Machine builders buy robot arms from us to tend machines beside people, without a fence. They need a six-axis collaborative robot arm that bolts to pedestals they have already drilled and carries grippers they already own. We expect to sell 4000 arms a year.

When power fails or the stop is pressed, every axis must hold and the work must stay gripped. Each axis must also be releasable by hand without power, for service.

Integrators will also build a stand and a tool for steel blanks, 160 mm across and 2 mm thick, from our drawings: about 100 sets a year. They wheel the stand between machines, may not drill the floor, and change its height on site.

The arm, without its control box, should cost at most €9,000 to make. We have machining, sheet-metal, welding and assembly shops, and regular suppliers of forgings, castings, mouldings, pressings, composites, extrusions, sintered parts, electronics and drives.

| Target | Value |
|---|---|
| Payload | 10 kg |
| Reach, first axis to tool face | 1300 mm |
| Turn of every axis | ±360° |
| Speed | 120°/s on the first two axes, 180°/s on the others |
| Supply | 48 V DC, limited to 30 A; 350 W typical |
| Enclosure | IP54 |
| Arm mass | 40 kg at most |
| Tool face | ISO 9409-1-50-4-M6; M8 socket with 24 V |
| Tool forces to measure | 150 N and 15 N m, six directions |
| Pedestal | four M8 and two Ø8 dowels on a Ø170 circle |
| Sag at the tool on power loss, from rest | 50 mm at most |
| Stand footprint | 700 × 850 mm at most |
| Arm, stand and tool together | 170 kg at most |
| Mounting face above floor | 600 to 800 mm |

The designer's answer:

**What the outstretched arm asks of each joint**

The worst case is the arm held level, with the wrist turned so that the tool face lies farthest out, 1.35 m from axis 2. The payload alone loads the shoulder with 10 × 9.81 × 1.35 = 132 N m. The links and joints beyond it add an estimated 120 N m, so the shoulder holds about 250 N m. The elbow carries 10 × 9.81 × 0.74 = 73 N m of payload and about 40 N m of arm. At wrist 1 the tool face lies 167 mm from the axis, which makes 16 N m, plus whatever a gripper adds.

Three joint sizes cover this: 280 N m rated and 330 peak for axes 1 and 2, 140 and 150 for the elbow, 52 and 56 for the wrists. Six equal joints would save tooling, but large joints at the wrist would load the shoulder with their own weight.

**Links beside each other**

A fork at each joint keeps the arm in one plane, but needs a second bearing and blocks folding. I put the links side by side instead. The upper arm runs 178 mm from axis 1, and a bend at the elbow brings the forearm back to 39 mm. The tubes pass with 139 − 52 − 38 = 49 mm between them.

Link lengths of 612 and 572.3 mm, with 116.5 mm from axis 5 to the tool face, give 1301 mm in the arm's plane.

**One joint module, three sizes**

Each module has a strain wave gear of ratio 101, with a crossed roller bearing that carries the link, and a frameless motor on a hollow shaft. A planetary gear costs less, but its backlash would show at 1.3 m, and few have a wide bore for cables.

At 120°/s the large motor turns at 120 × 101 / 6 = 2020 rpm, and the 180°/s motors at 3030 rpm. Peak motor torque is 330 / 101 = 3.3 N m before gear losses. Over a rotor of Ø60 × 35 that is about 17 kPa of shear in the air gap; the other two sizes come out at 16 to 17 kPa.

**Holding the arm without power**

A spring-loaded disc brake catches at once. For 3 N m on two faces at a 30 mm friction radius and a coefficient of 0.3, though, its magnet must pull off about 170 N. I drop a pin with a Ø12 collar among four lugs on the motor shaft instead. Its spring presses with only 1.2 N when lifted, so a small solenoid on the drive board does the work.

A rigid catch would shock the gear, so the lugged star is clamped between spacers and slips. On the large joint, 2 × 0.13 × 680 N × 17 mm = 3.0 N m, or 303 N m after the gear, against the 250 held. If the pin drops at full speed, the worst-loaded lug, at the elbow, sees an estimated 1070 MPa of about 1400 in hardened 42CrMo4. That needs a test.

The price is free travel: up to a quarter turn of the motor, 0.9° or 0.0156 rad at the joint. Shoulder, elbow and wrist 1 add up to 0.0156 × (1.35 + 0.74 + 0.17) = 35 mm at the tool. The stars then slip: with 30% lost in the gear, the shoulder sinks another 250 × 0.0156 / (303 / 0.7 − 250) = 0.021 rad, 29 mm, and the elbow, whose star slips at 1.4 N m, 113 × 0.0156 / (141 / 0.7 − 113) = 0.020 rad, 15 mm. Both need the disc brake, with a hand lever, which costs room and heat. A knurled knob under each cap lifts the pin by hand. The disc brake's room, its heat and the way to its lever have still to be worked out, and the model doesn't have it yet. That, the blank's guard, and the tests of the stand and of the speed and contact limits hold up the arm's release.

**Housings and joints at this volume**

Four housing kinds, six per arm, make 24,000 castings a year. Turned from bar, the large barrel alone would start as 7.7 kg of aluminium. Pressure die casting in A380 suits the cost aim, with outer walls from 2.7 mm, draft on the cores, and 0.5 mm of stock on machined faces.

Every joint uses a spigot with radial countersunk screws under a rubber band. Axial screws outside the barrel would add at least two M5 heads, 17 mm, to its diameter. At 330 N m of twist, each of the twelve M5 screws carries 330 / (12 × 0.069) = 400 N. One radial dowel lets each joint go together one way only.

The elbow bend is hollow round a quarter turn, and a steel core cannot be drawn out of that. It is gravity die-cast in A356 on a lost core, 5.7 mm thick.

**Tubes for the long links**

A cast upper arm would need a die for a piece almost 0.5 m long. Sawn 6063 extrusions, Ø104 × 4 and Ø76 × 3, need no such tool. Turned flanges are bonded in over 40 mm. Bending by 330 N m puts at most 330 / (π × 0.048² × 0.040) = 1.1 MPa of shear into the upper bond, and one Ø5 pin keeps the flange in its tube if the bond fails.

**Cables through every axis**

Slip rings would allow endless turning, but the brief asks for one turn each way, and six sets cost money. A harness twists inside each wire tube between a grommet and a clamp. It is Ø8 with 30 A plugs as far as the elbow. Behind a 15 A fuse there, it is Ø5.

One stop line is the only supply of the gate drivers. The other is the only supply of the brake solenoids, and also gates the drivers' enable. A motor feeding the 48 V rail can therefore hold up neither.

Lip seals keep the grease in. Slide rings fill the joint gaps, and foam gaskets squeezed from 2 to 1.3 mm seal the moulded PP caps.

**A tool that keeps its grip**

Vacuum drops the blank when the air stops. A permanent magnet with a 24 V release coil holds without current. It sits on a turned adapter on the six-axis force sensor, whose face is the ISO interface.

The blank's bare 2 mm edge can cut, and needs a guard. A fixed ring round it would have to reach more than 80 mm from axis 6, but wrist 1's barrel comes within 120 − 43.5 = 76.5 mm, and wrist 2 would drive the ring into it. A guard that gives way, or a longer neck at wrist 3, has still to be worked out, and the model has neither. Until then the arm may carry blanks only while a scanner at the machine shows nobody in reach, and the controller must keep the blank clear of wrist 1.

**A loose stand that must not tip**

Without anchors, weight has to hold the arm. Held outstretched, it tips with 250 N m, but the brakes stop a falling arm with 303 / 0.7 = 433 N m. On a 600 × 720 mm floor plate, with feet 252 mm from the middle, the stand would resist only 387. The levelling feet therefore stand 295 mm from the middle on the near sides, and with payload the stand resists (165.5 + 10) × 9.81 × 0.295 = 508 N m. A 20 mm floor plate would leave about 396. I take 30 mm of mild steel, 640 × 800 mm and 116 kg.

That leaves 75 N m for pushes sideways. Caught while it falls 45° above level, the arm gives at least (433 − 250 × 0.71) × 0.71 / 1.35 = 134 N at 868 mm, or 117 N m, and axis 1 adds its own push if it stops at the same moment. The first alone passes the 75, so the stand can rock. Footprint and total mass leave hardly any room for a wider or heavier one, so the disc brake must slip at a lower torque that still holds the arm. That torque has to be worked out, and both pushes are to be tested. Castors swung in to 224 mm resist only 386 N m, so the arm must be folded and switched off while the stand is wheeled.

A steel box column, 200 mm square and 6 mm thick, would weigh 18 kg. A 500 mm length of welded aluminium truss weighs about 4 kg. Its section is the common 290 mm, and its conical couplers let integrators pin in another length. Twisting by 330 N m puts 806 N into a Ø20 × 2 diagonal, 7 MPa. Beside the welds I estimate 22 MPa in all, where about 115 remain.

**Bought parts**

Gears, motors, bearings, seals, encoders, solenoids, force sensor, magnet, feet and castors are bought. The gear units are a special housingless build, slimmer than the catalogue's, which ties us to their maker.

**Assembly and service**

Each module is built and tested on the bench, and its zero is stored against its dowels. Arm modules then join from foot to flange, each finished harness being drawn through on the way. Bands, gaskets and caps follow, and the tool comes last. With the cap, the upper posts, the knob and the harness clamp's tie off, the drive board unplugs and lifts out.

**Check against the brief**

- Payload: met with the load at the tool face, 250 of 280 N m at the shoulder and 113 of 140 at the elbow. The sensor's 20 N m lets a 10 kg load hang 0.2 m off its centre. That far beyond the face it asks up to 270 and 133 N m, too close on estimated masses, so these moments need weighed parts.
- Reach: met, 1301 mm.
- Turn: missed at the elbow. The joint turns ±360°, but the controller must stop it at about 160°, where the folded arm meets itself. On this stand the shoulder misses it too: the upper tube passes 178 − 52 = 126 mm from axis 1, and the top plate reaches 145 mm. The elbow bend, which crosses below the foot, would strike any pedestal taller than about 370 mm. The other axes have ±360°, within the controller's limits against collision. With a blank on the tool, wrist 2 misses it as well: the blank reaches 80 mm from axis 6, and wrist 1's barrel comes within 76.5 mm. Will the buyer accept these misses? Curing them takes a wider arm with a longer neck at wrist 3, whose offsets have to be worked out and which the model doesn't have.
- Speed: met on a fixed pedestal with nobody in reach. Missed on the loose stand, where starts and stops also push sideways at 868 mm. There the controller holds axes 1 and 2 to 280 N m, and to 60°/s with full load, until tests on the stand allow more.
- Supply: 48 V and the 30 A limit met by the harness; 350 W to be tested.
- IP54: to be tested.
- Arm mass: met, 33.5 kg.
- Tool face, socket and pedestal pattern: met.
- Tool forces: met without a load, 200 N and 20 N m; the load's own weight counts toward both. With 10 kg, 200 − 98 = 102 N remain downward, and 15 N m remain only if the load hangs at most 5 / 98 = 0.05 m off the sensor's centre. That is a miss that takes a larger sensor, unless the buyer's 150 N and 15 N m include the weight.
- Sag: missed, up to about 35 mm before the pins catch and 44 mm after; slip is still to be tested.
- Hold without power: met by the sums with the load at the tool face. The stars slip at 303, 141 and 47 N m, against 250, 113 and the payload's 16 at wrist 1; their friction is to be tested.
- Grip without power: met by the permanent magnet; its hold on a 2 mm blank is to be tested.
- Hand release: met with the arm propped, once the cap is off; pulling a pin that carries full load is to be tested.
- Beside people: missed with a blank, whose edge has no guard, and otherwise open. With shoulder, elbow and wrist 1 turning together, the tool can strike at 2.1 × 1.35 + 3.14 × (0.74 + 0.17) = 5.7 m/s. The base adds 2.1 × 1.35 = 2.8 m/s at right angles, which makes √(5.7² + 2.8²) = 6.4 m/s. The 49 mm between the tubes can trap a hand. Unless a scanner at the machine shows nobody in reach, the controller therefore stops an arm that carries a blank. Without one it holds every point of the arm to 0.25 m/s, and stops and backs off before contact passes 65 N, the least that ISO/TS 15066 lists for any part of the body. Whether the motor currents feel contact early enough for that through the gears, above all between the tubes, is to be tested.
- Footprint: met, 690 × 840 mm over the pads.
- Total mass: met by estimate, 165.5 kg, but 132 of that is estimated, and each millimetre of extra plate thickness adds 3.9 kg. The set has to be weighed.
- Mounting height: met at 687 mm; another truss length changes it. For 600 and 800 mm that is 413 and 613 mm, neither of them drawn yet.
- Cost: not costed; suppliers' prices and shop hours must be added up before release. Die-cast housings, sawn tubes, shared modules and no slip rings serve it.

design.py (build123d, millimetres) builds the pieces and their assembly, and ends with product, the parts list, where each made piece names the folder of its shop programs. Its other words: bodies: what moves as one, the first standing still; joins: how the copies of a body hold; joints: a tree, each at 0 in the pose drawn; stops: copies that meet at the end of a range; couples: gears, screws, belts and cables; springs: their two ends; cables: drawn only; order: each copy with the way it comes from, and how far; show: about six seconds of the product at work; slack: loose by nature, but captive; yearly: how many are made in a year; spec: the ratings, loads, sizes and flows of such a product; drives: what moves each axis; tools: tool points with their payload; unit: two parts of one bought reducer or screw. Part 1 of 3:

FILE: design.py
"""Six-axis collaborative arm, 10 kg, 1300 mm, on a truss stand, with a permanent holding magnet as its tool."""
import math
from dataclasses import dataclass, replace
from functools import cache

from build123d import *


# ---------------------------------------------------------------- axes
SHOULDER_HEIGHT = 181  # mounting face to axis 2
UPPER_ARM = 612.0  # axis 2 to axis 3
FOREARM = 572.3  # axis 3 to axis 4
FOREARM_OFFSET = 39  # axis 1 to the forearm's middle, sideways
FLANGE_REACH = 116.5  # axis 5 to the tool face
POSE = (-50, 164.4, 58, -138.5, -127, 0)  # each housing against its output
SWING = 360  # of every axis, each way; the controller keeps the folded arm clear of itself
RATIO = 101  # flexspline fixed, 200 teeth; ring driven, 202 teeth

# ---------------------------------------------------------------- common to all joint modules
GAP = 2  # between a housing and the piece that its output carries
LEAD = 0.5  # lead-in chamfers
PLAY = 0.04  # on the diameter of a pilot or a bonded seat
SPIGOT_PLAY = 0.1  # on the diameter of what slides into a gear seat or a port
GRIP, SLIP = 0.02, 0.03  # a reamed hole under its m6 dowel, and the hole or slot over it
SLOT_TRAVEL = 0.6  # beside a close pilot a dowel stands in a radial slot, so that it only clocks the piece
BEARING_GRIP, CAM_GRIP = 0.01, 0.05  # the ground shaft over a bearing's bore (k5) and the wave generator's
TUBE_PLAY, BOND_PLAY, WELD_PLAY = 0.15, 0.3, 0.5  # on the diameter: a drawn tube in its bonded seat; a bonded and a welded tail in an extruded tube
STOCK = 0.5  # on machined faces of die castings
CORE_DRAFT, BORE_DRAFT, CORE_RADIUS = 1.0, 0.7, 0.6
BEARING_WIDTH, SEAL_WIDTH, LIP = 7, 4, 1.5
PILOT, HUB = 2, 12  # depth of centring steps; an output flange's hub beyond its shoulder
SHIM = 0.5  # under the front bearing, picked at assembly for 0.05 of end play
SEAL_RIM, SEAL_RELIEF = 1, 0.1  # the outer race's stop for the output seal; the shaft's front seal land under its bearing seat
SPACER, STAR, KEYWAY, TAB_PLAY = 0.8, 2, (4, 1), 0.15  # brake stack; the spacers' tabs run in the shaft's keyway
LUGS, LUG_ROOT, LUG_TIP, LUG_BLEND, LUG_GAP = 4, 8, 3, 6, 1  # tapered, so that the whole lug takes a stop from full speed: 1070 of 1400 MPa
STAR_RING, STAR_CORNER, STAR_PLAY = 4, 1, 0.25  # the ring is as wide as spacers and wave spring
PIN_SHANK, PIN_COLLAR, PIN_STEM, PIN_ROD = (4, 7.5), (12, 3), (5, 12), (3, 14)  # diameter and length
PIN_STROKE, PIN_HOLE = 4, 4  # the bearing plate's reamed hole, H7, guides the pin and takes the whole of a lug's force
STEM_FLOAT, ROD_FLOAT = 0.9, 1.1  # on the diameter: the plunger floats in the solenoid, which bears no side load
KNOB_SCREW, KNOB = 2, (4, 2.6, 8, 2)  # thread, hub and head of the release knob, DIN 466
SPRING_WIRE, SPRING_OUTER, SPRING_COILS = 0.4, 7.2, 5
SPRING_FREE, SPRING_FITTED = 13.5, 6  # 0.6 N with the pin down, 1.2 N lifted
SOLENOID = (12, 13)  # it hangs under the board
POST, POST_FLATS, POST_STUD, POST_THREAD, BOARD = 22, 5.5, 5, 7, 1.6
BOARD_DOWEL, BOARD_DOWELS = (3, 30), (112, 338)  # they locate the board, and with it the read heads
TUBE_BEARING, HUB_SKIRT, CODE_DISC, MAGNET_RING = 4, 2.5, 1.2, 2  # widths and thicknesses at the encoders
OPTICAL_HEAD, MAGNETIC_HEAD = (5, 8, 5), (4, 5, 1.3)
OPTICAL_PITCH = 0.08  # the read head's line pitch, which every code disc has at its track
OPTICAL_AT, MAGNETIC_AT = 50, (90, 270)  # two opposed heads cancel the ring's run-out
TAIL_ROOM, CLAMP_LEG = 1, 1  # soldered tails stand that far outside the magnet ring, which turns close under the board; a clamp leg's hole
PLUG_ROOM = 0.5  # a plug passes that far over the clamp's saddle
BUSH_WALL, GROMMET_GRIP, AXIS_HEADING = 0.8, (5, 9), 140  # the harness's way through the wire tube and on to its socket
CAP_TILT, CAP_DRAFT, CAP_BEAD, CAP_NOTCH, CAP_BLEND = 2, 2, (0.6, 2.5), 7, 0.6
CAP_RIB = (1.6, 17)  # thickness and depth
CAP_CROSS_RIBS = (0, -26)  # from the cap's middle, along the port's axis
GASKET, GASKET_SQUEEZED, GASKET_WIDTH = 2, 1.3, 3  # closed-cell foam, self-adhesive on the housing's side
TIE_PAD, TIE_PAD_ANGLE = (50, 22, 2), 96  # hook tape, for the straps of a tool's cable
BAND_STRETCH = 1.6  # a band's bore under its groove
PLATE_BOSSES = (45, 135, 225, 315)
PITCH = {2: 0.4, 3: 0.5, 4: 0.7, 5: 0.8, 6: 1.0, 8: 1.25, 10: 1.5, 12: 1.75, 20: 2.5}
CLEARANCE = {3: 3.4, 4: 4.5, 5: 5.5, 6: 6.6, 8: 8.5, 10: 11, 20: 22}
CAP_HEAD = {3: (5.5, 2.5), 4: (7, 3), 5: (8.5, 4), 6: (10, 5), 8: (13, 6), 10: (16, 8)}  # ISO 4762: head, key
SUNK_KEY = {3: 2, 4: 2.5, 5: 3}
SUNK_HEAD = 2.24  # ISO 10642: head over thread
SUNK_BELOW = 0.3  # a radial screw's head under the floor of the band's groove


def tan(degrees):
    return math.tan(math.radians(degrees))


def polar(radius, degrees):
    return radius * math.cos(math.radians(degrees)), radius * math.sin(math.radians(degrees))


@dataclass(frozen=True)
class Harness:
    """Two supply cores with one plug, and bus pair and two stop lines with a slimmer one, which follows it through a bore"""
    name: str
    d: float
    amperes: int  # lasting; twice that for seconds
    plug: tuple  # the supply's: width, height
    socket: tuple  # length, width
    rise: float  # the bundle's middle above the board
    pins: tuple  # the supply's: pitch, hole
    clamp: float  # length
    notch: float  # what the plug needs to pass a plate or a board

    @property
    def bend_r(self):
        return 3.2 * self.d

    @property
    def pin_depth(self):
        """From the socket's mouth to its supply pins."""
        return self.socket[0] - self.pins[1] - 0.5


TRUNK = Harness("Trunk", d=8, amperes=30, plug=(15.5, 8), socket=(12, 18), rise=9, pins=(7.2, 3), clamp=5, notch=18)
BRANCH = Harness("Branch", d=5, amperes=15, plug=(10.2, 5.2), socket=(9, 12), rise=7, pins=(5, 1.8), clamp=3.5, notch=12)


@dataclass(frozen=True)
class Size:
    """One size of joint module. Its origin is where the port's axis crosses its own; +Z is the cap, +X the port."""
    name: str
    r: float  # barrel
    out: float  # origin to the output end
    port: float  # origin to the port's face
    rim: float  # the rim's height on the port's side
    slope: float  # of the rim
    top: float  # the cap's height on the port's side
    edge: float  # the cap's edge radius
    blend: float  # between barrel and port
    band: float  # width
    groove: float  # depth of the band's groove
    cap_screws: tuple  # angles from the port
    wall: float
    cap_wall: float
    bore: float  # gear seat and port
    screw: int
    screws: int  # in each circle
    ring: float  # wall of a spigot
    spigot: float  # its length
    lengths: tuple  # of radial, flange and gear screws
    gear: int  # catalogue size
    flexspline: float
    race: float  # crossed rollers' pitch circle, and outside of the toothed ring
    flange_circle: float
    gear_circle: float
    stack: tuple  # housing's end to gear, toothed ring, bearing, brim, end plate, bulkhead
    stator: tuple  # outside, rotor, length, end winding
    sleeve: float  # wall round the stator
    shaft: tuple  # bearing seat, bore, bearing's outside, rear and front seal's outside
    clip: tuple  # circlip to DIN 471: groove, thickness, width at its back
    brake: tuple  # nested wave spring: waves, stack of strip, fitted and free height, newtons
    tube: tuple  # wire tube: outside, wall
    tube_bearing: tuple  # at its free end: number, bore, outside
    plate: float  # bearing plate
    plate_screw: int
    pin_r: float  # brake pin from the axis
    lead_r: float  # motor lead from the axis
    upper_post: float
    cap_ribs: tuple  # from the cap's middle, sideways
    port_harness: Harness
    axis_harness: Harness
    lead: float  # motor lead
    socket: tuple  # the motor's: length, width, height
    pins: tuple  # of that socket: pitch, hole
    torque: tuple  # rated and peak N m, degrees a second, peak amperes

    def __post_init__(self):
        inset, toothed, bearing, brim, end_plate, bulkhead = self.stack
        v = vars(self)
        v["neck"] = self.r - 0.5  # the port's outside
        v["dowel"] = (self.screw, 2 * self.screw + 2)
        v["z_mate"] = -self.out - GAP
        v["z_gear"] = inset - self.out
        v["z_hub"] = self.z_mate - HUB
        v["z_nose"] = self.z_gear - BEARING_WIDTH - SEAL_WIDTH  # the motor shaft's front end
        v["z_front_seal"] = self.z_gear - BEARING_WIDTH - SHIM - LEAD
        v["z_race"] = self.z_gear + toothed
        v["z_brim"] = self.z_race + bearing
        v["z_end_plate"] = self.z_brim + brim
        v["z_seat"] = self.z_end_plate + end_plate
        v["z_floor"] = self.z_seat + bulkhead
        v["z_stack"] = self.z_seat + 1 + self.stator[3]
        v["z_stack_top"] = self.z_stack + self.stator[2]
        v["z_sleeve"] = self.z_stack_top + self.stator[3] + PILOT + 2
        v["z_deck"] = self.z_sleeve + self.plate
        v["z_bearing"] = self.z_deck - LIP - BEARING_WIDTH
        v["z_star"] = self.z_deck - LIP + self.clip[1] + SPACER
        v["z_spring"] = self.z_star + STAR + SPACER
        v["z_clip"] = self.z_spring + self.brake[2] + SPACER
        v["z_tail"] = self.z_deck + 12  # the motor shaft's rear end
        v["z_tube_bearing"] = self.z_tail + 1
        v["z_board"] = self.z_deck + POST
        v["z_disc"] = self.z_board - OPTICAL_HEAD[2] - 1 - CODE_DISC
        v["z_tube_top"] = self.z_board - MAGNETIC_HEAD[2] - 0.5
        v["z_magnet"] = self.z_tube_top - MAGNET_RING
        v["z_parts"] = self.z_board + BOARD
        v["z_boss"] = self.z_parts + self.upper_post
        v["z_tube"] = self.z_hub + LIP
        v["tube_length"] = self.z_tube_top - self.z_tube
        v["tube_bore"] = self.tube[0] - 2 * self.tube[1]
        v["magnet_d"] = self.tube_bearing[2] + 3
        v["pilot"] = self.stator[0] - 2
        v["boss_r"] = self.stator[0] / 2 + self.plate_screw
        v["post_r"] = self.r - self.wall - 6.5
        v["board_r"] = self.post_r + 4.5
        v["disc_r"] = self.pin_r - 7
        v["track_r"] = self.disc_r - OPTICAL_HEAD[0] / 2
        v["disc_lines"] = 10 * round(math.tau * self.track_r / OPTICAL_PITCH / 10)
        tails, port, axis = self.magnet_d / 2 + TAIL_ROOM, self.port_harness, self.axis_harness
        v["riser_x"] = max(self.stator[0] / 2 + self.sleeve + 1.6 + port.d / 2,  # the harness rises from the port beside the sleeve,
                           tails + port.pins[1] / 2 + port.pin_depth + port.bend_r)  # and bends into a socket whose pins clear the magnet ring
        v["notch_x"] = round(self.riser_x - 2 * self.port_harness.d)
        v["axis_x"] = max(1.5 + BUSH_WALL + (axis.d - self.tube_bore) / 2,  # the harness leaves the wire tube at its far side,
                          tails + (CLAMP_LEG - axis.clamp) / 2 - axis.bend_r)  # and bends into a clamp whose legs clear the magnet ring
        v["radial_angles"] = [(k + 0.5) * 360 / self.screws for k in range(self.screws)]
        v["flange_angles"] = [k * 360 / self.screws for k in range(self.screws)]
        v["gear_angles"] = self.flange_angles if self.screws % 8 else self.radial_angles
        v["flange_dowel"] = polar(self.flange_circle / 2, self.radial_angles[0])
        v["gear_dowel"] = polar(self.gear_circle / 2, self.gear_angles[0] - self.radial_angles[0])

    @property
    def rim_plane(self):
        return Plane((self.r, 0, self.rim), x_dir=(1, 0, tan(self.slope)), z_dir=(-tan(self.slope), 0, 1))

    @property
    def port_face(self):
        return Pos(self.port, 0, 0) * Rot(0, 90, 0)


LARGE = Size("Large", r=74.5, out=83, port=93, rim=81, slope=13, top=88, edge=10, blend=4.5, band=13.5, groove=1, cap_screws=(65, 150, 210, 295),
             wall=3.5, cap_wall=2.5, bore=138, screw=5, screws=12, ring=10, spigot=15.5, lengths=(12, 35, 25), gear=32, flexspline=81, race=110,
             flange_circle=96, gear_circle=126, stack=(6, 18, 22, 4, 4, 6), stator=(100, 60, 35, 6), sleeve=4, shaft=(30, 25, 42, 42, 37),
             clip=(28.6, 1.5, 3.5), brake=(4, 1.9, 3, 4.5, 680), tube=(23, 1.5), tube_bearing=(6705, 25, 32), plate=6, plate_screw=4, pin_r=40, lead_r=42,
             upper_post=20, cap_ribs=(-39, -13, 13, 39), port_harness=TRUNK, axis_harness=TRUNK, lead=5, socket=(14, 22, 12), pins=(5, 2), torque=(280, 330, 120, 23))
MEDIUM = Size("Medium", r=58, out=68, port=73, rim=63, slope=16, top=70, edge=8, blend=4, band=11, groove=1, cap_screws=(60, 180, 300),
              wall=3, cap_wall=2.2, bore=106, screw=4, screws=12, ring=8, spigot=13, lengths=(10, 30, 20), gear=25, flexspline=63, race=85,
              flange_circle=74, gear_circle=97, stack=(5, 14, 17, 3, 3, 5), stator=(80, 47, 25, 5), sleeve=3.2, shaft=(25, 20, 37, 37, 32),
              clip=(23.9, 1.2, 3), brake=(4, 1.2, 2, 3.3, 370), tube=(18, 1), tube_bearing=(6704, 20, 27), plate=5, plate_screw=4, pin_r=33, lead_r=34,
              upper_post=15, cap_ribs=(), port_harness=TRUNK, axis_harness=BRANCH, lead=4, socket=(11, 17, 10), pins=(4, 1.6), torque=(140, 150, 180, 13))
SMALL = Size("Small", r=43.5, out=55, port=63, rim=49, slope=16, top=57, edge=7, blend=5, band=9, groove=0.8, cap_screws=(60, 180, 300),
             wall=2.7, cap_wall=2, bore=79, screw=3, screws=8, ring=6.5, spigot=13, lengths=(8, 25, 16), gear=20, flexspline=50, race=64,
             flange_circle=57, gear_circle=72, stack=(4, 11, 14, 2.5, 2.5, 4), stator=(60, 35, 18, 4), sleeve=2.2, shaft=(20, 16, 32, 32, 26),
             clip=(19, 1.2, 2.6), brake=(3, 0.9, 1.5, 2.7, 150), tube=(14, 1), tube_bearing=(6703, 17, 23), plate=5, plate_screw=3, pin_r=26, lead_r=26,
             upper_post=8, cap_ribs=(), port_harness=BRANCH, axis_harness=BRANCH, lead=3, socket=(9, 13, 8), pins=(3, 1.2), torque=(52, 56, 180, 5))
LONG_NECK = replace(SMALL, port=78)  # wrist 2
ARM_OFFSET = LARGE.port + GAP + LARGE.out  # axis 1 to the upper arm's middle, sideways

# ---------------------------------------------------------------- foot, links and tool
FOOT_D, FOOT_SKIRT, FOOT_BORE = 190, 8, 134
FOOT_HEIGHT = SHOULDER_HEIGHT - LARGE.out - GAP
FOOT_CIRCLE, FOOT_SCREW, FOOT_DOWEL, SCALLOP, SCALLOP_FLOOR = 170, 8, 8, 18, 13
FOOT_BOLTS, FOOT_DOWELS, DOWEL_HOLE, DOWEL_DEPTH, DOWEL_SLOT = (45, 135, 225, 315), (0, 180), 8.02, 10, 3  # a reamed hole and a radial slot
INLET_D, INLET_Z, INLET_ANGLE = 18, 12, -93  # the trunk's plug passes it
UPPER_TUBE, FORE_TUBE = (104, 4), (76, 3)  # outside, wall
TUBE_LAP = 40  # a flange's tail, bonded into its tube: 1.1 MPa of shear at peak torque
TUBE_PIN = (5, 8)  # one through each lap: it clocks the flange, and holds it if the bond fails
FLARES = {"shoulder": (LARGE, UPPER_TUBE, 5, 17), "elbow": (MEDIUM, UPPER_TUBE, 3, 6),  # module, tube, rim, cone
          "bend": (MEDIUM, FORE_TUBE, 4, 17), "wrist": (SMALL, FORE_TUBE, 3, 5)}
FLARE_NECK, PIN_SIDES = 6, {"shoulder": 0, "elbow": 0, "bend": 0, "wrist": 180}  # a lap's pin from its spigot's dowel
BEND_LEG = ARM_OFFSET - FOREARM_OFFSET - MEDIUM.out - GAP
BEND_WALL, BEND_STOCK = 5.7, 1.2
FLANGE_LENGTH = FLANGE_REACH - SMALL.out - GAP
ISO_SPIGOT, ISO_RECESS, ISO_CIRCLE, ISO_SCREW, ISO_PIN = (63, 6.5), (31.5, 6), 50, 6, 6  # ISO 9409-1-50-4-M6
ISO_ANGLES, ISO_DEPTH, ISO_PIN_DEPTH, ISO_PIN_HOLE = (45, 135, 225, 315), 9, 7, 6.01  # the pin hole is 6 H7
SENSOR, SENSOR_PILOT, SENSOR_GAP, BULKHEAD = 17, 3, 0.5, 5.5  # the force sensor is the spigot; only its base touches the flange
SENSOR_R, SENSOR_SCREW, SENSOR_THREAD, SENSOR_SCREWS, SENSOR_DOWEL = 26, 4, 8, (0, 60, 120, 180, 240, 300), 210
SENSOR_LEAD, SENSOR_LEAD_R, SENSOR_LEAD_ANGLE, SENSOR_HOLE, SENSOR_SOCKET = 2, 24, 90, 8, (6, 6.5, 4)
SENSOR_SEAT = SENSOR - FLANGE_LENGTH
FLANGE_ROOM = (68, FLANGE_LENGTH - SENSOR - BULKHEAD)  # diameter and depth
SOCKET_Z, SOCKET_FLAT, SOCKET_POCKET = 20, 40.5, 13  # M8 socket, IEC 61076-2-104
TOOL_BOARD_D, TOOL_POST, TOOL_POST_R, TOOL_POSTS, TOOL_LEAD_X, UPRIGHT = 66, 8, 28, (30, 150, 270), 24, 10
ADAPTER, ADAPTER_FLOOR, ADAPTER_PILOT, COUNTERBORE = 9, 2.6, 5, 10.5
MAGNET_D, MAGNET_LENGTH, MAGNET_STUB, MAGNET_STUB_Z, MAGNET_SCREW = 54, 24, (9, 64), 8, 5
DISC_D, DISC = 160, 2

# ---------------------------------------------------------------- stand
FLOOR_PLATE, FLOOR_CORNER, FLOOR_TOP = (640, 800, 30), 30, 167
SLOT, SLOT_AT, SLOT_CORNER = (38, 96), (278, 130), 6  # hand slots 38 wide for the torch
LEG_AT, LEG_SCREW, LEG_TOP, LEG_SQUARE, PAD, SOLE = (295, 370), 20, 198, (14, 8), (100, 16), 3
CASTOR_AT, CASTOR_SCREW, CASTOR_TRAIL, WHEEL, WHEEL_Z = (252, 252), 12, 28, (80, 28), 55  # a wheel swings 7 clear of its pad
EARTH_AT, EARTH_SCREW = (0, -340), (8, 45)  # a post for a bonding clip, set with threadlocker
CASTOR_THREAD, EARTH_THREAD = 19, 21
TRUSS_PITCH, TRUSS_LENGTH, CHORD, BRACE = 240, 500, (50, 2), (20, 2)  # 290 square truss
RUNG_Z, DIAGONAL_Z = 171, (8, 155)  # from the truss's middle
SLEEVE, SLEEVE_TAIL, CONE, COLLAR, CROSS_PIN, CROSS_PIN_Z, COUPLER_SCREW = 45, 8, (36, 28, 38), (48, 4), 11, 25, 10
COLLAR_GAP, PIN_TAPER, PIN_DRAW = 0.3, 1 / 20, 0.3  # the cone seats before the collar; both holes are that much wider than the pin, and set off against each other
PIN_ENDS = (CHORD[0] / 2 + 4, 2 - CHORD[0] / 2)  # of a truss pin's taper, from the chord's axis
TOP_PLATE, TOP_CORNER = (290, 12), 25
TRUSS_MIDDLE = FLOOR_TOP + COLLAR[1] + TRUSS_LENGTH / 2
MOUNT = TRUSS_MIDDLE + TRUSS_LENGTH / 2 + COLLAR[1] + TOP_PLATE[1]
CONNECTOR, CONNECTOR_AT, CONNECTOR_GRIP = (26, 132), (-35, -180, 579), 25
CORNERS = ((1, 1), (-1, 1), (-1, -1), (1, -1))
UP = (Align.CENTER, Align.CENTER, Align.MIN)
DOWN = (Align.CENTER, Align.CENTER, Align.MAX)


# ================================================================ sketches and features
def section(points):
    """A half section in the XZ plane, from (radius, z) points."""
    return Face(Wire.make_polygon([(r, 0, z) for r, z in points]))


def rounded(points, corners):
    """A core's half section, with those of its corners rounded."""
    face = section(points)
    return face.fillet_2d(CORE_RADIUS, [face.vertices().sort_by_distance((points[k][0], 0, points[k][1]))[0] for k in corners])


def between(outside, inside):
    """The half section of a turned piece; both profiles run toward +Z."""
    return section([*outside, *reversed(inside)])


def ring(inner, outer, z0, z1, chamfer=0.0):
    """The half section of a ring, by its diameters."""
    a, b, c = inner / 2, outer / 2, chamfer
    if not c:
        return section([(a, z0), (b, z0), (b, z1), (a, z1)])
    return section([(a + c, z0), (b - c, z0), (b, z0 + c), (b, z1 - c), (b - c, z1), (a + c, z1), (a, z1 - c), (a, z0 + c)])


def round_places(radius, angles, z=0.0):
    return [Pos(*polar(radius, a), z) for a in angles]


def radial_places(s, radius):
    """A port's screws, from its face: each place looks outward."""
    return [Rot(0, 0, a) * Pos(radius, 0, -s.band / 2) * Rot(0, 90, 0) for a in s.radial_angles]


def dowel_place(s, radius):
    """A port's dowel, between two of its screws; it looks outward."""
    return Pos(radius, 0, -s.band / 2) * Rot(0, 90, 0)


def dowel_slot(s):
    """Width and depth of the slot that takes it; the band covers both"""
    return s.dowel[0] + SLIP, (s.band + s.dowel[0] + 1) / 2


@cache
def clocking_slot(d, depth):
    """For a dowel of that diameter; it lies along X and goes toward -Z."""
    with BuildPart() as part:
        with BuildSketch():
            SlotCenterToCenter(SLOT_TRAVEL, d + SLIP)
        extrude(amount=-depth)
    return part.part


def sunk_seat(s):
    """Where the top of a radial screw's head lies."""
    return s.neck - s.groove - SUNK_BELOW


@cache
def port_cuts(s, depth):
    """What is machined at every port, from its face toward -Z: face, bore, the band's groove, the countersunk holes and the dowel's slot."""
    b, g, head = s.bore / 2, s.neck - s.groove, SUNK_HEAD * s.screw / 2
    hole = CLEARANCE[s.screw] / 2
    with BuildPart() as sink:
        revolve(section([(0, 0.35), (head + 0.35, 0.35), (hole, hole - head), (hole, b - g - 2), (0, b - g - 2)]), Axis.Z)
    with BuildPart() as cuts:
        revolve(section([(0, -depth), (b, -depth), (b, -LEAD), (b + LEAD, 0), (g, 0), (g, -s.band), (s.r + 3, -s.band), (s.r + 3, 3), (0, 3)]), Axis.Z)
        with Locations(*radial_places(s, sunk_seat(s))):
            add(sink.part)
        with Locations((b, 0, 0)):
            Box(2 * (s.r - b), *dowel_slot(s), align=DOWN)
    return cuts.part


@cache
def spigot_holes(s):
    """The radial threads and the dowel's hole of a spigot whose shoulder lies at Z = 0."""
    with BuildPart() as part:
        with Locations(*radial_places(s, s.bore / 2 + 1)):
            Cylinder(s.screw / 2, s.ring + 2, align=DOWN)
        with Locations(dowel_place(s, s.bore / 2 + 1)):
            Cylinder((s.dowel[0] - GRIP) / 2, s.ring + 2, align=DOWN)
    return part.part


# ================================================================ joint module: made pieces
@cache
def housing_outside(s):
    with BuildPart() as part:
        with Locations(Pos(0, 0, -s.out - STOCK) * Rot(0, 0, 180)):
            Cylinder(s.r, 2 * s.out + 20, align=UP)
        with Locations(Rot(0, 90, 0)):
            Cylinder(s.neck, s.port + STOCK, align=UP)
        fillet(part.edges().filter_by(GeomType.BSPLINE), s.blend)
        split(bisect_by=s.rim_plane, keep=Keep.BOTTOM)
    return part.part


@cache
def housing_cores(s):
    """The three rooms of the die casting: the gear's with the stator's, the cap's, and the port's"""
    lean, slim = tan(CORE_DRAFT), tan(BORE_DRAFT)
    mouth, seat, top, over = -s.out - STOCK, s.z_seat - STOCK, s.z_sleeve + STOCK, s.rim + 5
    b, st, p = s.bore / 2 - 0.3, s.stator[0] / 2 - 0.3, s.pilot / 2 - 0.3
    step = s.z_stack_top - STOCK
    with BuildPart() as gear:
        revolve(rounded([(0, mouth), (b, mouth), (b - slim * (seat - mouth), seat), (st, seat), (st - slim * (step - seat), step),
                         (p, step), (p - slim * (top - step), top), (0, top)], [2]), Axis.Z)
    inner, sleeve = s.r - s.wall, s.stator[0] / 2 + s.sleeve
    foot = inner - lean * (s.rim - s.z_floor)
    with BuildPart() as cap:
        revolve(rounded([(0, top), (sleeve, top), (sleeve + lean * (top - s.z_floor), s.z_floor), (foot, s.z_floor), (inner + 5 * lean, over), (0, over)], [2, 3]), Axis.Z)
        with Locations(*round_places(s.boss_r, PLATE_BOSSES, s.z_floor)):
            Cone(s.plate_screw + 0.2 + lean * (top - s.z_floor), s.plate_screw + 0.2, top - s.z_floor, align=UP, mode=Mode.SUBTRACT)
    with BuildPart() as port:
        with Locations(Rot(0, 90, 0)):
            Cone(b - 0.1 - lean * (s.port + STOCK), b - 0.1, s.port + STOCK, align=UP)
        with BuildPart(mode=Mode.SUBTRACT):
            revolve(section([(0, mouth), (s.r - 0.5, mouth), (s.r - 0.5, s.z_floor), (foot, s.z_floor), (inner + 5 * lean, over), (0, over)]).rotate(Axis.Z, 180), Axis.Z)
    return gear.part, cap.part, port.part


@cache
def housing_casting(s):
    with BuildPart() as part:
        add(housing_outside(s))
        for core in housing_cores(s):
            add(core, mode=Mode.SUBTRACT)
    return part.part


def make_housing(s):
    b, st, p = s.bore / 2, s.stator[0] / 2, s.pilot / 2
    with BuildPart() as part:
        add(housing_casting(s))
        # end face, gear seat, stator seat, pilot and the sleeve's top
        revolve(section([(0, -s.out - 1), (s.r + 1, -s.out - 1), (s.r + 1, -s.out), (b + LEAD, -s.out), (b, LEAD - s.out), (b, s.z_seat),
                         (st + LEAD, s.z_seat), (st, s.z_seat + LEAD), (st, s.z_stack_top), (p, s.z_stack_top), (p, s.z_sleeve - LEAD), (p + LEAD, s.z_sleeve),
                         (s.boss_r + s.plate_screw + 1, s.z_sleeve), (s.boss_r + s.plate_screw + 1, s.z_sleeve + 1), (0, s.z_sleeve + 1)]), Axis.Z, mode=Mode.SUBTRACT)
        with Locations(s.port_face):
            add(port_cuts(s, s.spigot + 0.5), mode=Mode.SUBTRACT)
        with Locations(*round_places(s.gear_circle / 2, s.gear_angles, s.z_seat - 1)):
            Cylinder(CLEARANCE[s.screw] / 2, s.z_floor - s.z_seat + 2, align=UP, mode=Mode.SUBTRACT)
        with Locations((*s.gear_dowel, s.z_seat - 1)):
            Cylinder((s.dowel[0] + SLIP) / 2, s.z_floor - s.z_seat + 2, align=UP, mode=Mode.SUBTRACT)
        with Locations(*round_places(s.boss_r, PLATE_BOSSES, s.z_sleeve)):
            add(blind_thread(s.plate_screw, 2.5 * s.plate_screw), mode=Mode.SUBTRACT)
    return part.part


def drilled_depth(d, depth, pitch=None):
    return depth + 2 * (pitch or PITCH[d])


@cache
def blind_thread(d, depth):
    """A tapped blind hole toward -Z, with its core hole and the drill's point."""
    core, floor = (d - PITCH[d]) / 2, drilled_depth(d, depth)
    with BuildPart() as part:
        revolve(section([(0, 0), (d / 2, 0), (d / 2, -depth), (core, -depth), (core, -floor), (0, -floor - 0.6 * core)]), Axis.Z)
    return part.part


def cap_seat(s):
    return s.rim_plane.offset(GASKET_SQUEEZED)


@cache
def cap_body(s, wall):
    """The cap as a solid with its screw notches; with a wall, the room inside it."""
    low = s.rim - 2 * s.r * tan(s.slope)
    crown = Plane((s.r, 0, s.top - wall), z_dir=(-tan(CAP_TILT), 0, 1))
    with BuildPart() as notches:
        with BuildSketch(Plane.XY.offset(s.z_boss + s.cap_wall - wall)):
            with Locations(*[Rot(0, 0, a) * Pos(s.post_r + 10, 0) for a in s.cap_screws]):
                SlotCenterToCenter(20, CAP_NOTCH + 1.6 * wall)
        extrude(amount=20, taper=-CAP_DRAFT)
        fillet(notches.edges().group_by(Axis.Z)[0], CAP_BLEND + wall / 2)
    with BuildPart() as part:
        with Locations((0, 0, low - 5)):
            Cone(s.r - wall + 5 * tan(CAP_DRAFT), s.r - wall - (s.top + 5 - low) * tan(CAP_DRAFT), s.top + 10 - low, align=UP)
        split(bisect_by=crown, keep=Keep.BOTTOM)
        fillet(part.faces().filter_by(GeomType.PLANE).sort_by(Axis.Z)[-1].edges(), s.edge - wall)
        add(notches.part, mode=Mode.SUBTRACT)
        fillet(part.edges(Select.NEW), CAP_BLEND)
    return part.part


def cap_ribs(s):
    """They carry a large cap's port side, where no screw holds the rim down, and reach into the housing.
    Ribs shrink less than the crown; they run both ways alike, so that the rim stays flat"""
    (thickness, depth), (x, y), room = CAP_RIB, polar(s.post_r, s.cap_screws[0]), s.r - s.wall - 0.5
    with BuildPart() as wall:
        revolve(section([(room - s.top * tan(CAP_DRAFT), 0), (2 * s.r, 0), (2 * s.r, s.top), (room, s.top)]), Axis.Z)
        split(bisect_by=cap_seat(s).offset(1), keep=Keep.BOTTOM)
    with BuildPart() as ribs:
        with BuildSketch(Plane.XY.offset(s.top - s.cap_wall - depth)):
            with Locations((x, 0)):
                Rectangle(thickness - 0.3, 2 * y - CAP_NOTCH - 2)
            with Locations(*[(0, side) for side in s.cap_ribs]):
                Rectangle(2 * s.r, thickness - 0.3)
            with Locations(*[(along, 0) for along in CAP_CROSS_RIBS]):
                Rectangle(thickness - 0.3, 2 * s.r)
        extrude(amount=depth, taper=-0.6)
        add(wall.part, mode=Mode.SUBTRACT)
        add(cap_body(s, s.cap_wall), mode=Mode.INTERSECT)
    return ribs.part


def make_cap(s):
    low = s.rim - 2 * s.r * tan(s.slope)
    field = 0.55 * (s.top - low)
    with BuildPart() as bead:
        with Locations((0, 0, low - 5)):
            Cylinder(s.r + CAP_BEAD[0], s.top, align=UP)
        split(bisect_by=cap_seat(s).offset(CAP_BEAD[1]), keep=Keep.BOTTOM)
    with BuildPart() as label:  # raised field on the tall side
        revolve(section([(s.r - 1.5, low), (s.r + 0.45, low), (s.r + 0.45 - field * tan(CAP_DRAFT), low + field), (s.r - 1.5, low + field)]).rotate(Axis.Z, 165), Axis.Z, 30)
    with BuildPart() as part:
        add([cap_body(s, 0), bead.part, label.part])
        split(bisect_by=cap_seat(s), keep=Keep.TOP)
        add(cap_body(s, s.cap_wall), mode=Mode.SUBTRACT)
        if s.cap_ribs:
            add(cap_ribs(s))
        with Locations(*round_places(s.post_r, s.cap_screws, s.z_boss)):
            Cylinder(CLEARANCE[3] / 2, s.cap_wall, align=UP, mode=Mode.SUBTRACT)
    return part.part


def gasket_axes(s):
    """Half axes of the gasket's outer and inner edge."""
    stretch = math.hypot(1, tan(s.slope))
    return [(r * stretch, r) for r in (s.r, s.r - GASKET_WIDTH - 0.2)]


def make_gasket(s):
    outer, inner = gasket_axes(s)
    with BuildPart() as part:
        with BuildSketch():
            Ellipse(*outer)
            Ellipse(*inner, mode=Mode.SUBTRACT)
        extrude(amount=GASKET)
    return part.part


def output_flange_profile(s):
    b, end, top = (s.bore - SPIGOT_PLAY) / 2, s.z_mate - s.spigot, s.z_gear + PILOT
    room, tube, seat, race = s.bore / 2 - s.ring, (s.tube[0] + TUBE_PLAY) / 2, (s.shaft[2] + PLAY) / 2, (s.race + PLAY) / 2
    shelf, seal, floor = s.z_gear - BEARING_WIDTH - SHIM, s.shaft[4] / 2, s.z_front_seal - SEAL_WIDTH
    outside = [(b - LEAD, end), (b, end + LEAD), (b, s.z_mate), (b + 1.5, s.z_mate), (b + 1.5, s.z_mate + 1.5), (b - 1, s.z_mate + 1.5), (b - 1, top - LEAD), (b - 1 - LEAD, top)]
    inside = [(room, end), (room, s.z_hub), (tube - s.tube[1] + LEAD, s.z_hub), (tube - s.tube[1], s.z_hub + LEAD), (tube - s.tube[1], s.z_tube), (tube, s.z_tube),
              (tube, floor - LEAD), (tube + LEAD, floor), (seal, floor), (seal, s.z_front_seal - LEAD), (seal + LEAD, s.z_front_seal), (seat - 1.5, s.z_front_seal), (seat - 1.5, shelf),
              (seat, shelf), (seat, s.z_gear - LEAD), (seat + LEAD, s.z_gear), (race, s.z_gear), (race, top - LEAD), (race + LEAD, top)]
    return outside, inside


def flange_recess(s):
    """The milled trough that takes the screw heads: inner and outer diameter."""
    return s.shaft[2] + 6, s.bore - 2 * s.ring


def make_output_flange(s):
    with BuildPart() as part:
        revolve(between(*output_flange_profile(s)), Axis.Z)
        revolve(ring(*flange_recess(s), s.z_hub - 1, s.z_mate), Axis.Z, mode=Mode.SUBTRACT)
        with Locations(*round_places(s.flange_circle / 2, s.flange_angles, s.z_mate)):
            Cylinder(CLEARANCE[s.screw] / 2, s.z_gear - s.z_mate, align=UP, mode=Mode.SUBTRACT)
        with Locations((*s.flange_dowel, s.z_mate)):
            Cylinder((s.dowel[0] - GRIP) / 2, s.z_gear - s.z_mate, align=UP, mode=Mode.SUBTRACT)
        with Locations((0, 0, s.z_mate)):
            add(spigot_holes(s), mode=Mode.SUBTRACT)
    return part.part


def seal_land(s):
    return s.shaft[0] + 5


def end_plate_profile(s):
    b, seat, z0 = (s.bore - SPIGOT_PLAY) / 2, s.shaft[3] / 2, s.z_end_plate
    top, hole = z0 + SEAL_WIDTH + LIP, seal_land(s) / 2 + 1
    outside = [(b - LEAD, z0), (b, z0 + LEAD), (b, s.z_seat - LEAD), (b - LEAD, s.z_seat), (seat + 2, s.z_seat), (seat + 2, top)]
    inside = [(seat + LEAD, z0), (seat, z0 + LEAD), (seat, z0 + SEAL_WIDTH), (hole, z0 + SEAL_WIDTH), (hole, top)]
    return outside, inside


def make_end_plate(s):
    with BuildPart() as part:
        revolve(between(*end_plate_profile(s)), Axis.Z)
        with Locations(*round_places(s.gear_circle / 2, s.gear_angles, s.z_end_plate)):
            Cylinder(CLEARANCE[s.screw] / 2, s.z_seat - s.z_end_plate, align=UP, mode=Mode.SUBTRACT)
        with Locations((*s.gear_dowel, s.z_end_plate)):
            Cylinder((s.dowel[0] - GRIP) / 2, s.z_seat - s.z_end_plate, align=UP, mode=Mode.SUBTRACT)
    return part.part


def shaft_seats(s):
    """Ground diameters: front seal, bearings, wave generator, rear seal, rotor."""
    return s.shaft[0] - SEAL_RELIEF, s.shaft[0] + BEARING_GRIP, s.shaft[0] + 2 + CAM_GRIP, seal_land(s), s.shaft[0] + 3 - PLAY


def shaft_profile(s, stock=0.0):
    nose, seat, cam, land, rotor = (d / 2 + stock for d in shaft_seats(s))
    front, c = s.z_gear - BEARING_WIDTH, 0.3
    outside = [(nose - LEAD, s.z_nose), (nose, s.z_nose + 2 * LEAD), (nose, front), (seat, front), (seat, s.z_gear), (cam - c, s.z_gear), (cam, s.z_gear + c), (cam, s.z_race),
               (land, s.z_race), (land, s.z_stack - c), (land - c, s.z_stack), (rotor, s.z_stack), (rotor, s.z_bearing - c), (rotor - c, s.z_bearing), (seat, s.z_bearing),
               (seat, s.z_tail - c), (seat - c, s.z_tail)]
    return outside, [(s.shaft[1] / 2, s.z_nose), (s.shaft[1] / 2, s.z_tail)]


def clip_grooves(s):
    """From and to of the two circlip grooves."""
    width = s.clip[1] + 0.1
    return [(s.z_star - SPACER - width, s.z_star - SPACER), (s.z_clip - 0.1, s.z_clip - 0.1 + width)]


def keyway_floor(s):
    return s.shaft[0] / 2 - KEYWAY[1]


def make_motor_shaft(s):
    with BuildPart() as part:
        revolve(between(*shaft_profile(s)), Axis.Z)
        for z0, z1 in clip_grooves(s):
            revolve(ring(s.clip[0], s.shaft[0] + 1, z0, z1), Axis.Z, mode=Mode.SUBTRACT)
        with BuildSketch(Plane.YZ.offset(keyway_floor(s))):
            with Locations((0, s.z_tail)):
                SlotCenterToCenter(2 * (s.z_tail - s.z_star + SPACER), KEYWAY[0], rotation=90)
        extrude(amount=2 * KEYWAY[1], mode=Mode.SUBTRACT)
    return part.part


def disc_hub_profile(s):
    """It is bonded over the shaft's end; the code disc lies on its shoulder, and the wire tube's bearing in its seat."""
    z0, top, rim = s.z_tail - HUB_SKIRT, s.z_tube_bearing + TUBE_BEARING, (s.magnet_d - PLAY) / 2
    skirt, lip, seat, c = (s.shaft[0] + PLAY) / 2, s.shaft[0] / 2 - 1, (s.tube_bearing[2] + PLAY) / 2, 0.3
    outside = [(rim + 2, z0), (rim + 2, s.z_disc), (rim, s.z_disc), (rim, top - c), (rim - c, top)]
    inside = [(skirt + c, z0), (skirt, z0 + c), (skirt, s.z_tail), (lip, s.z_tail), (lip, s.z_tube_bearing - c), (seat - 0.9, s.z_tube_bearing - c), (seat - 0.9, s.z_tube_bearing),
              (seat, s.z_tube_bearing), (seat, top - c), (seat + c, top)]
    return outside, inside


def make_disc_hub(s):
    with BuildPart() as part:
        revolve(between(*disc_hub_profile(s)), Axis.Z)
    return part.part


def ring_hub_profile(s):
    """It is bonded over the wire tube's free end, and centres it and the magnet ring by the bearing in the disc hub."""
    z0, shoulder, c = s.z_tube_bearing, s.z_tube_bearing + TUBE_BEARING, 0.3
    seat, collar, bore = (s.tube_bearing[1] - PLAY / 2) / 2, s.tube_bearing[2] / 2 - 0.5, (s.tube[0] + TUBE_PLAY) / 2
    outside = [(seat - c, z0), (seat, z0 + c), (seat, shoulder), (seat + 0.9, shoulder), (seat + 0.9, shoulder + c), (collar, shoulder + c), (collar, s.z_magnet),
               (seat, s.z_magnet), (seat, s.z_tube_top - c), (seat - c, s.z_tube_top)]
    return outside, [(bore + c, z0), (bore, z0 + c), (bore, s.z_tube_top)]


def make_ring_hub(s):
    with BuildPart() as part:
        revolve(between(*ring_hub_profile(s)), Axis.Z)
    return part.part


def bearing_plate_profile(s):
    rim, pilot, seat, low = s.post_r + 4, (s.pilot - PLAY) / 2, (s.shaft[2] + PLAY) / 2, s.z_sleeve - PILOT
    outside = [(seat + 2.5, s.z_bearing), (seat + 2.5, low), (pilot - LEAD, low), (pilot, low + LEAD), (pilot, s.z_sleeve), (rim, s.z_sleeve), (rim, s.z_deck - LEAD), (rim - LEAD, s.z_deck)]
    inside = [(seat + LEAD, s.z_bearing), (seat, s.z_bearing + LEAD), (seat, s.z_deck - LIP), (seat - 1.3, s.z_deck - LIP), (seat - 1.3, s.z_deck)]
    return outside, inside


def lead_keyhole(s):
    """The motor lead's hole, and the slot by which it goes in from the rim with its plug on."""
    return s.lead + 2.5, s.lead + 0.5


def make_bearing_plate(s):
    with BuildPart() as part:
        revolve(between(*bearing_plate_profile(s)), Axis.Z)
        with BuildSketch(Plane.XY.offset(s.z_deck)):
            with Locations(*round_places(s.boss_r, PLATE_BOSSES)):
                Circle(CLEARANCE[s.plate_screw] / 2)
            with Locations(*round_places(s.post_r, s.cap_screws)):
                Circle(3 / 2)
            with Locations((0, s.pin_r)):
                Circle(PIN_HOLE / 2)
            with Locations((0, -s.lead_r)):
                Circle(lead_keyhole(s)[0] / 2)
            with Locations((0, -s.lead_r - 20)):
                SlotCenterToCenter(40, lead_keyhole(s)[1], rotation=90)
            with Locations(*round_places(s.post_r, BOARD_DOWELS)):
                Circle((BOARD_DOWEL[0] - GRIP) / 2)
            with Locations((s.riser_x + 10, 0)):
                SlotCenterToCenter(20, s.port_harness.notch)
        extrude(amount=s.z_bearing - s.z_deck, mode=Mode.SUBTRACT)
    return part.part


def make_brake_star(s):
    root, tip = s.shaft[0] / 2 + STAR_RING, s.pin_r - PIN_SHANK[0] / 2 - LUG_GAP
    flank = (LUG_ROOT - LUG_TIP) / 2 / (tip - root)
    with BuildPart() as part:
        with BuildSketch() as star:
            Circle(root)
            with PolarLocations(0, LUGS):
                Polygon((root - 2, -LUG_ROOT / 2 - 2 * flank), (tip, -LUG_TIP / 2), (tip, LUG_TIP / 2), (root - 2, LUG_ROOT / 2 + 2 * flank), align=None)
            fillet([v for v in star.vertices() if abs(math.hypot(v.X, v.Y) - root) < 0.01], LUG_BLEND)
            fillet([v for v in star.vertices() if math.hypot(v.X, v.Y) > tip], STAR_CORNER)
            Circle((s.shaft[0] + STAR_PLAY) / 2, mode=Mode.SUBTRACT)
        extrude(amount=STAR)
    return part.part


def make_brake_spacer(s):
    with BuildPart() as part:
        with BuildSketch() as spacer:
            Circle(s.shaft[0] / 2 + STAR_RING)
            Circle((s.shaft[0] + STAR_PLAY) / 2, mode=Mode.SUBTRACT)
            with Locations((keyway_floor(s) + TAB_PLAY + 1, 0)):
                Rectangle(2, KEYWAY[0] - TAB_PLAY)
            fillet(spacer.vertices().filter_by_position(Axis.X, keyway_floor(s), keyway_floor(s) + 2 * TAB_PLAY), 0.3)
        extrude(amount=SPACER)
    return part.part


PIN_CORE = PIN_COLLAR[1] + PIN_STEM[1]  # from the collar's underside to the solenoid's core, with the pin lifted
PIN_KNOB = POST + BOARD + 1  # and to the knob, which is 1 off the board with the pin down


def make_brake_pin():
    """From the collar's underside. Its stem is the solenoid's armature, and its rod goes on through the board to a shoulder, on which the release knob tightens"""
    shank, collar, stem, rod, top = (PIN_SHANK[0] - 0.05) / 2, PIN_COLLAR[0] / 2, PIN_STEM[0] / 2, PIN_ROD[0] / 2, PIN_CORE + PIN_ROD[1]
    tip = KNOB_SCREW / 2
    with BuildPart() as part:
        revolve(section([(0, -PIN_SHANK[1]), (shank - 0.3, -PIN_SHANK[1]), (shank, 0.3 - PIN_SHANK[1]), (shank, 0), (collar, 0), (collar, PIN_COLLAR[1]), (stem, PIN_COLLAR[1]),
                         (stem, PIN_CORE), (rod, PIN_CORE), (rod, PIN_KNOB), (tip, PIN_KNOB), (tip, top - 0.2), (tip - 0.2, top), (0, top)]), Axis.Z)
    return part.part


def make_ring(inner, outer, height, chamfer=0.0):
    with BuildPart() as part:
        revolve(ring(inner, outer, 0, height, chamfer), Axis.Z)
    return part.part


def make_brake_spring():
    return make_ring(SPRING_OUTER - 2 * SPRING_WIRE, SPRING_OUTER, SPRING_FITTED)


def make_wire_tube(s):
    return make_ring(s.tube_bore, s.tube[0], s.tube_length)


def slide_ring_sizes(s):
    return s.bore + 3.3, 2 * s.neck, GAP - 0.3


def make_slide_ring(s):
    return make_ring(*slide_ring_sizes(s))


def band_sizes(s):
    return 2 * (s.neck - s.groove) - BAND_STRETCH, 2 * s.r, s.band - 0.2


def make_band(s):
    return make_ring(*band_sizes(s))


def board_holes(s):
    """Unplated openings as (x, y, diameter): for the harness with its plugs, the brake's rod and the two dowels."""
    return [(0, 0, s.tube[0] + 3), (0, s.pin_r, PIN_ROD[0] + 1), *[(*polar(s.post_r, a), BOARD_DOWEL[0] + 0.05) for a in BOARD_DOWELS]]


def board_notches(s):
    """Open to the rim, so that the board lifts off once it is unplugged: (x, y, width, heading) for the motor lead and the port's harness."""
    width = s.port_harness.notch
    return [(-s.lead / 2, -s.lead_r, 2 * s.lead + 2, -90), (s.notch_x + width / 2, 0, width, 0)]


def socket_frames(s):
    """On the board: the axis harness's clamp and socket, the port harness's socket and the motor's. Each cable enters at the origin, from +X."""
    clamp = Rot(0, 0, AXIS_HEADING + 180) * Pos(-s.axis_x - s.axis_harness.bend_r, 0)
    return clamp, clamp * Pos(-s.axis_harness.clamp - 1, 0), Pos(s.riser_x - s.port_harness.bend_r, 0), Pos(-3.2 * s.lead, -s.lead_r)


def motor_pins(s):
    return [(-s.socket[0] / 2, (1.5 - k) * s.pins[0]) for k in range(4)]


def supply_pins(h):
    return [(-h.pin_depth, side * h.pins[0] / 2) for side in (1, -1)]


def make_drive_board(s):
    _, axis, port, motor = socket_frames(s)
    with BuildPart() as part:
        with BuildSketch():
            Circle(s.board_r)
            for x, y, width, heading in board_notches(s):
                with Locations(Pos(x, y) * Rot(0, 0, heading) * Pos(20, 0)):
                    SlotCenterToCenter(40, width, mode=Mode.SUBTRACT)
            for x, y, d in board_holes(s):
                with Locations((x, y)):
                    Circle(d / 2, mode=Mode.SUBTRACT)
            with Locations(*round_places(s.post_r, s.cap_screws)):
                Circle(3.2 / 2, mode=Mode.SUBTRACT)
            for frame, pins, (_, hole) in ((axis, supply_pins(s.axis_harness), s.axis_harness.pins), (port, supply_pins(s.port_harness), s.port_harness.pins), (motor, motor_pins(s), s.pins)):
                with Locations(*[frame * Pos(*pin) for pin in pins]):
                    Circle(hole / 2, mode=Mode.SUBTRACT)
        extrude(amount=BOARD)
    return part.part


# ================================================================ joint module: bought pieces, all
def roller(s):
    """Middle height and half diagonal of the crossed rollers."""
    return (s.z_race + s.z_brim) / 2, 0.4 * (s.gear_circle - s.race - s.screw)


def thread_depth(s):
    return s.z_brim - s.z_race - 2


def make_outer_race(s):
    (z, h), a, b, face = roller(s), s.race / 2 + 0.3, (s.bore - SPIGOT_PLAY) / 2, s.z_race + 0.5
    with BuildPart() as part:
        revolve(section([(a, face), (b - 1.5, face), (b - 1.5, face - SEAL_RIM), (b, face - SEAL_RIM), (b, s.z_brim), (a, s.z_brim), (a, z + h - 0.2), (a + h - 0.2, z), (a, z - h + 0.2)]), Axis.Z)
        with Locations(*round_places(s.gear_circle / 2, s.gear_angles, s.z_brim)):
            Cylinder(s.screw / 2, thread_depth(s), align=DOWN, mode=Mode.SUBTRACT)
    return part.part


def make_inner_race(s):
    (z, h), a, b = roller(s), s.flexspline / 2 + 0.5, s.race / 2 - 0.3
    with BuildPart() as part:
        revolve(section([(a, s.z_race), (b, s.z_race), (b, z - h - 0.3), (b + h + 0.3, z), (b, z + h + 0.3), (b, s.z_brim - 0.5), (a, s.z_brim - 0.5)]), Axis.Z)
        with Locations(*round_places(s.flange_circle / 2, s.flange_angles, s.z_race)):
            Cylinder(s.screw / 2, thread_depth(s), align=UP, mode=Mode.SUBTRACT)
    return part.part


def make_toothed_ring(s):
    with BuildPart() as part:
        revolve(ring(s.flexspline + 0.4, s.race, s.z_gear, s.z_race, 0.3), Axis.Z)
        with Locations(*round_places(s.flange_circle / 2, s.flange_angles, s.z_gear)):
            Cylinder(CLEARANCE[s.screw] / 2, s.z_race - s.z_gear, align=UP, mode=Mode.SUBTRACT)
        with Locations(Pos(*s.flange_dowel, s.z_gear) * Rot(0, 0, s.radial_angles[0]) * Rot(180, 0, 0)):
            add(clocking_slot(s.dowel[0], s.dowel[0] + 1), mode=Mode.SUBTRACT)
    return part.part


def make_flexspline(s):
    f, boss, b, z = s.flexspline / 2, s.race / 2 + 0.5, (s.bore - SPIGOT_PLAY) / 2 - 0.2, s.z_brim + 0.8
    with BuildPart() as part:
        revolve(section([(f - 0.7, s.z_gear + 1), (f, s.z_gear + 1), (f, z), (boss, z), (boss, s.z_brim), (b, s.z_brim), (b, s.z_end_plate), (boss, s.z_end_plate),
                         (boss, z + 0.7), (f - 0.7, z + 0.7)]), Axis.Z)
        with Locations(*round_places(s.gear_circle / 2, s.gear_angles, s.z_brim)):
            Cylinder(CLEARANCE[s.screw] / 2, s.z_end_plate - s.z_brim, align=UP, mode=Mode.SUBTRACT)
        with Locations((*s.gear_dowel, s.z_brim)):
            Cylinder((s.dowel[0] + SLIP) / 2, s.z_end_plate - s.z_brim, align=UP, mode=Mode.SUBTRACT)
    return part.part


def make_wave_generator(s):
    """The cam with its thin bearing."""
    outer, z0 = s.flexspline - 1.6, s.z_gear + 1.5
    with BuildPart() as part:
        revolve(ring(s.shaft[0] + 2, outer, z0, s.z_race, 0.3), Axis.Z)
        for z in (z0, s.z_race - 1):
            revolve(ring(0.8 * outer, 0.94 * outer, z, z + 1), Axis.Z, mode=Mode.SUBTRACT)
    return part.part


def make_stator(s):
    outer, rotor, _, winding = s.stator
    with BuildPart() as part:
        revolve(ring(rotor + 1, outer - PLAY, s.z_stack, s.z_stack_top, 0.4), Axis.Z)
        revolve(ring(rotor + 4, outer - 4, s.z_stack - winding, s.z_stack_top + winding, 1.2), Axis.Z)
    return part.part


def make_rotor(s):
    return make_ring(s.shaft[0] + 3, s.stator[1], s.stator[2], 0.3)


def make_bearing_inner(bore, outside, width):
    return make_ring(bore, bore + 0.3 * (outside - bore), width, 0.2)


def make_bearing_outer(bore, outside, width):
    """The outer ring, with balls and shields."""
    wall = 0.3 * (outside - bore)
    with BuildPart() as part:
        revolve(ring(outside - wall, outside, 0, width, 0.2), Axis.Z)
        revolve(ring(bore + wall + 0.1, outside - wall / 2, 0.5, width - 0.5), Axis.Z)
    return part.part


def make_lip_seal(shaft, outer, width):
    a, b = shaft / 2, outer / 2
    with BuildPart() as part:
        revolve(section([(b, 0.4), (b, width - 0.4), (b - 0.4, width), (a + 0.6, width), (a, 1.4), (a, 0.8), (a + 1.2, 0.8), (a + 1.6, width - 1.2), (b - 1.1, width - 1.2), (b - 1.1, 0), (b - 0.4, 0)]), Axis.Z)
    return part.part


def output_seal(s):
    return s.race, s.bore, s.screw + 2


def make_circlip(s):
    """It tapers toward its gap; the lugs for the pliers are left off"""
    groove, thickness, back = s.clip
    with BuildPart() as part:
        with BuildSketch():
            with Locations((-back / 5, 0)):
                Circle(groove / 2 + 4 * back / 5)
            Circle(groove / 2, mode=Mode.SUBTRACT)
            with Locations((s.shaft[0] / 2, 0)):
                Rectangle(10, 3, mode=Mode.SUBTRACT)
        extrude(amount=thickness)
    return part.part

def make_wave_spring(s):
    """Its crests reach 0.2 into the spacers that it presses on; its nested turns are drawn as one strip"""
    count, strip, fitted = s.brake[:3]
    rise = (fitted - strip) / 2
    waves = [Edge.make_spline([(*polar(r, 45 * k / count), rise + (rise + 0.2) * math.cos(k * math.pi / 4)) for k in range(8 * count)], periodic=True)
             for r in (s.shaft[0] / 2 + 0.2, s.shaft[0] / 2 + STAR_RING)]
    with BuildPart() as part:
        add(Solid.extrude(Face.make_surface_from_curves(*waves), (0, 0, strip)))
    return part.part


def make_wire_grommet(s):
    """Z = 0 bears on the hub. Its sleeve is 0.4 larger than the wire tube's bore, so that it shuts its slit and grips the harness behind a flared mouth."""
    a, b, (grip, end) = s.axis_harness.d / 2, s.tube_bore / 2 + 0.2, GROMMET_GRIP
    with BuildPart() as part:
        revolve(section([(a + 2, -1.5), (b + 2, -1.5), (b + 2, 0), (b, 0), (b, end - 1), (b - 0.6, end), (a, end), (a, grip)]), Axis.Z)
    return part.part


def make_tube_bush(s):
    """Z = 0 bears on the wire tube's free end; it is slit, and springs out against the bore."""
    a, b = s.tube_bore / 2 - BUSH_WALL, s.tube_bore / 2 + 0.1
    with BuildPart() as part:
        with BuildSketch(Plane.XZ) as wall:
            Polygon((a, -6), (b - 0.4, -6), (b, -5), (b, 0), (s.tube[0] / 2 + 0.5, 0), (s.tube[0] / 2 + 0.5, 1), (a, 1), align=None)
            fillet(wall.vertices().group_by(Axis.Y)[-1].sort_by(Axis.X)[0], 1)
        revolve(axis=Axis.Z)
    return part.part


def make_block(length, width, height):
    with BuildPart() as part:
        Box(length, width, height, align=DOWN)
    return part.part


def make_solenoid():
    """Z = 0 lies against the board's underside."""
    collar = PIN_STROKE - POST
    with BuildPart() as part:
        Cylinder(SOLENOID[0] / 2, SOLENOID[1], align=DOWN)
        Cylinder((PIN_ROD[0] + ROD_FLOAT) / 2, SOLENOID[1], align=DOWN, mode=Mode.SUBTRACT)
        for d, floor in ((PIN_STEM[0] + STEM_FLOAT, collar + PIN_CORE), (SPRING_OUTER + 0.7, collar + PIN_COLLAR[1] + SPRING_FITTED)):
            with Locations((0, 0, floor)):
                Cylinder(d / 2, SOLENOID[1], align=DOWN, mode=Mode.SUBTRACT)
    return part.part


def make_knob():
    hub, hub_height, head, head_height = KNOB
    with BuildPart() as part:
        revolve(ring(KNOB_SCREW, hub, 0, hub_height), Axis.Z)
        revolve(ring(KNOB_SCREW, head, hub_height, hub_height + head_height), Axis.Z)
    return part.part


def make_socket(length, width, rise, d, above):
    """A latched socket on the board at Z = 0; the cable enters over the origin, from +X. Socket and plugs are drawn as one"""
    with BuildPart() as part:
        with Locations((-length / 2, 0, 0)):
            Box(length, width, rise + above, align=UP)
        with Locations((-length / 2, 0, rise + above)):
            Box(length - 3, 4, 1, align=UP)
        with Locations(Pos(0, 0, rise) * Rot(0, 90, 0)):
            Cylinder(d / 2 + 0.2, 3, align=DOWN, mode=Mode.SUBTRACT)
    return part.part


def make_upright_socket(h):
    """The same for a cable that enters from above."""
    with BuildPart() as part:
        Box(*h.socket, UPRIGHT, align=UP)
        with Locations((0, 0, UPRIGHT)):
            Cylinder(h.d / 2 + 0.2, 3, align=DOWN, mode=Mode.SUBTRACT)
    return part.part


def make_clamp(h):
    """A low saddle on two soldered legs, over which the plugs slide home. Its cushioned tie then goes round the harness, and is drawn as one with it"""
    with BuildPart() as part:
        with BuildSketch(Plane.YZ):
            Rectangle(h.d + 4, h.rise - h.plug[1] / 2 - PLUG_ROOM, align=(Align.CENTER, Align.MIN))
            with Locations((0, h.rise)):
                Circle(h.d / 2 + 2)
                Circle(h.d / 2, mode=Mode.SUBTRACT)
        extrude(amount=-h.clamp)
    return part.part


def make_tie_pad(s):
    """It lies on the barrel, about +X."""
    length, width, thickness = TIE_PAD
    arc = math.degrees(width / s.r)
    with BuildPart() as part:
        revolve(ring(2 * s.r, 2 * (s.r + thickness), -length / 2, length / 2).rotate(Axis.Z, -arc / 2), Axis.Z, arc)
    return part.part


def post_thread(length):
    return min(POST_THREAD, length - 3)


def make_post(length):
    """Hexagon standoff, M3 male and female."""
    with BuildPart() as part:
        with BuildSketch():
            RegularPolygon(POST_FLATS / 2, 6, major_radius=False)
        extrude(amount=length)
        Cylinder(1.5, POST_STUD, align=DOWN)
        with Locations((0, 0, length)):
            Cylinder(1.5, post_thread(length), align=DOWN, mode=Mode.SUBTRACT)
    return part.part


# ================================================================ foot, links and tool
def foot_profile():
    s, h = LARGE, FOOT_HEIGHT
    g, b = s.neck - s.groove, s.bore / 2
    outside = [(FOOT_D / 2 - LEAD, 0), (FOOT_D / 2, LEAD), (FOOT_D / 2, FOOT_SKIRT), (s.r, h - s.band), (g, h - s.band), (g, h)]
    inside = [(FOOT_BORE / 2, 0), (FOOT_BORE / 2, h - s.spigot - 0.5), (b, h - s.spigot - 0.5), (b, h - LEAD), (b + LEAD, h)]
    return outside, inside


def make_base_foot():
    with BuildPart() as part:
        revolve(between(*foot_profile()), Axis.Z)
        with Locations((0, 0, FOOT_HEIGHT)):
            add(port_cuts(LARGE, LARGE.spigot + 0.5), mode=Mode.SUBTRACT)
        with BuildSketch(Plane.XY.offset(SCALLOP_FLOOR)):
            with Locations(*[Rot(0, 0, a) * Pos(FOOT_CIRCLE / 2 + 10, 0) for a in FOOT_BOLTS]):
                SlotCenterToCenter(20, SCALLOP)
        extrude(amount=FOOT_HEIGHT, mode=Mode.SUBTRACT)
        with Locations(*round_places(FOOT_CIRCLE / 2, FOOT_BOLTS)):
            Cylinder(CLEARANCE[FOOT_SCREW] / 2, SCALLOP_FLOOR, align=UP, mode=Mode.SUBTRACT)
        with BuildSketch():
            with Locations(polar(FOOT_CIRCLE / 2, FOOT_DOWELS[0])):
                Circle(DOWEL_HOLE / 2)
            with Locations(polar(FOOT_CIRCLE / 2, FOOT_DOWELS[1])):
                SlotCenterToCenter(DOWEL_SLOT, FOOT_DOWEL + SPIGOT_PLAY)
        extrude(amount=DOWEL_DEPTH, mode=Mode.SUBTRACT)
        with Locations(INLET):
            Cylinder(INLET_D / 2, FOOT_D / 4, align=DOWN, mode=Mode.SUBTRACT)
    return part.part


INLET = Rot(0, 0, INLET_ANGLE) * Pos(FOOT_D / 2, 0, INLET_Z) * Rot(0, 90, 0)
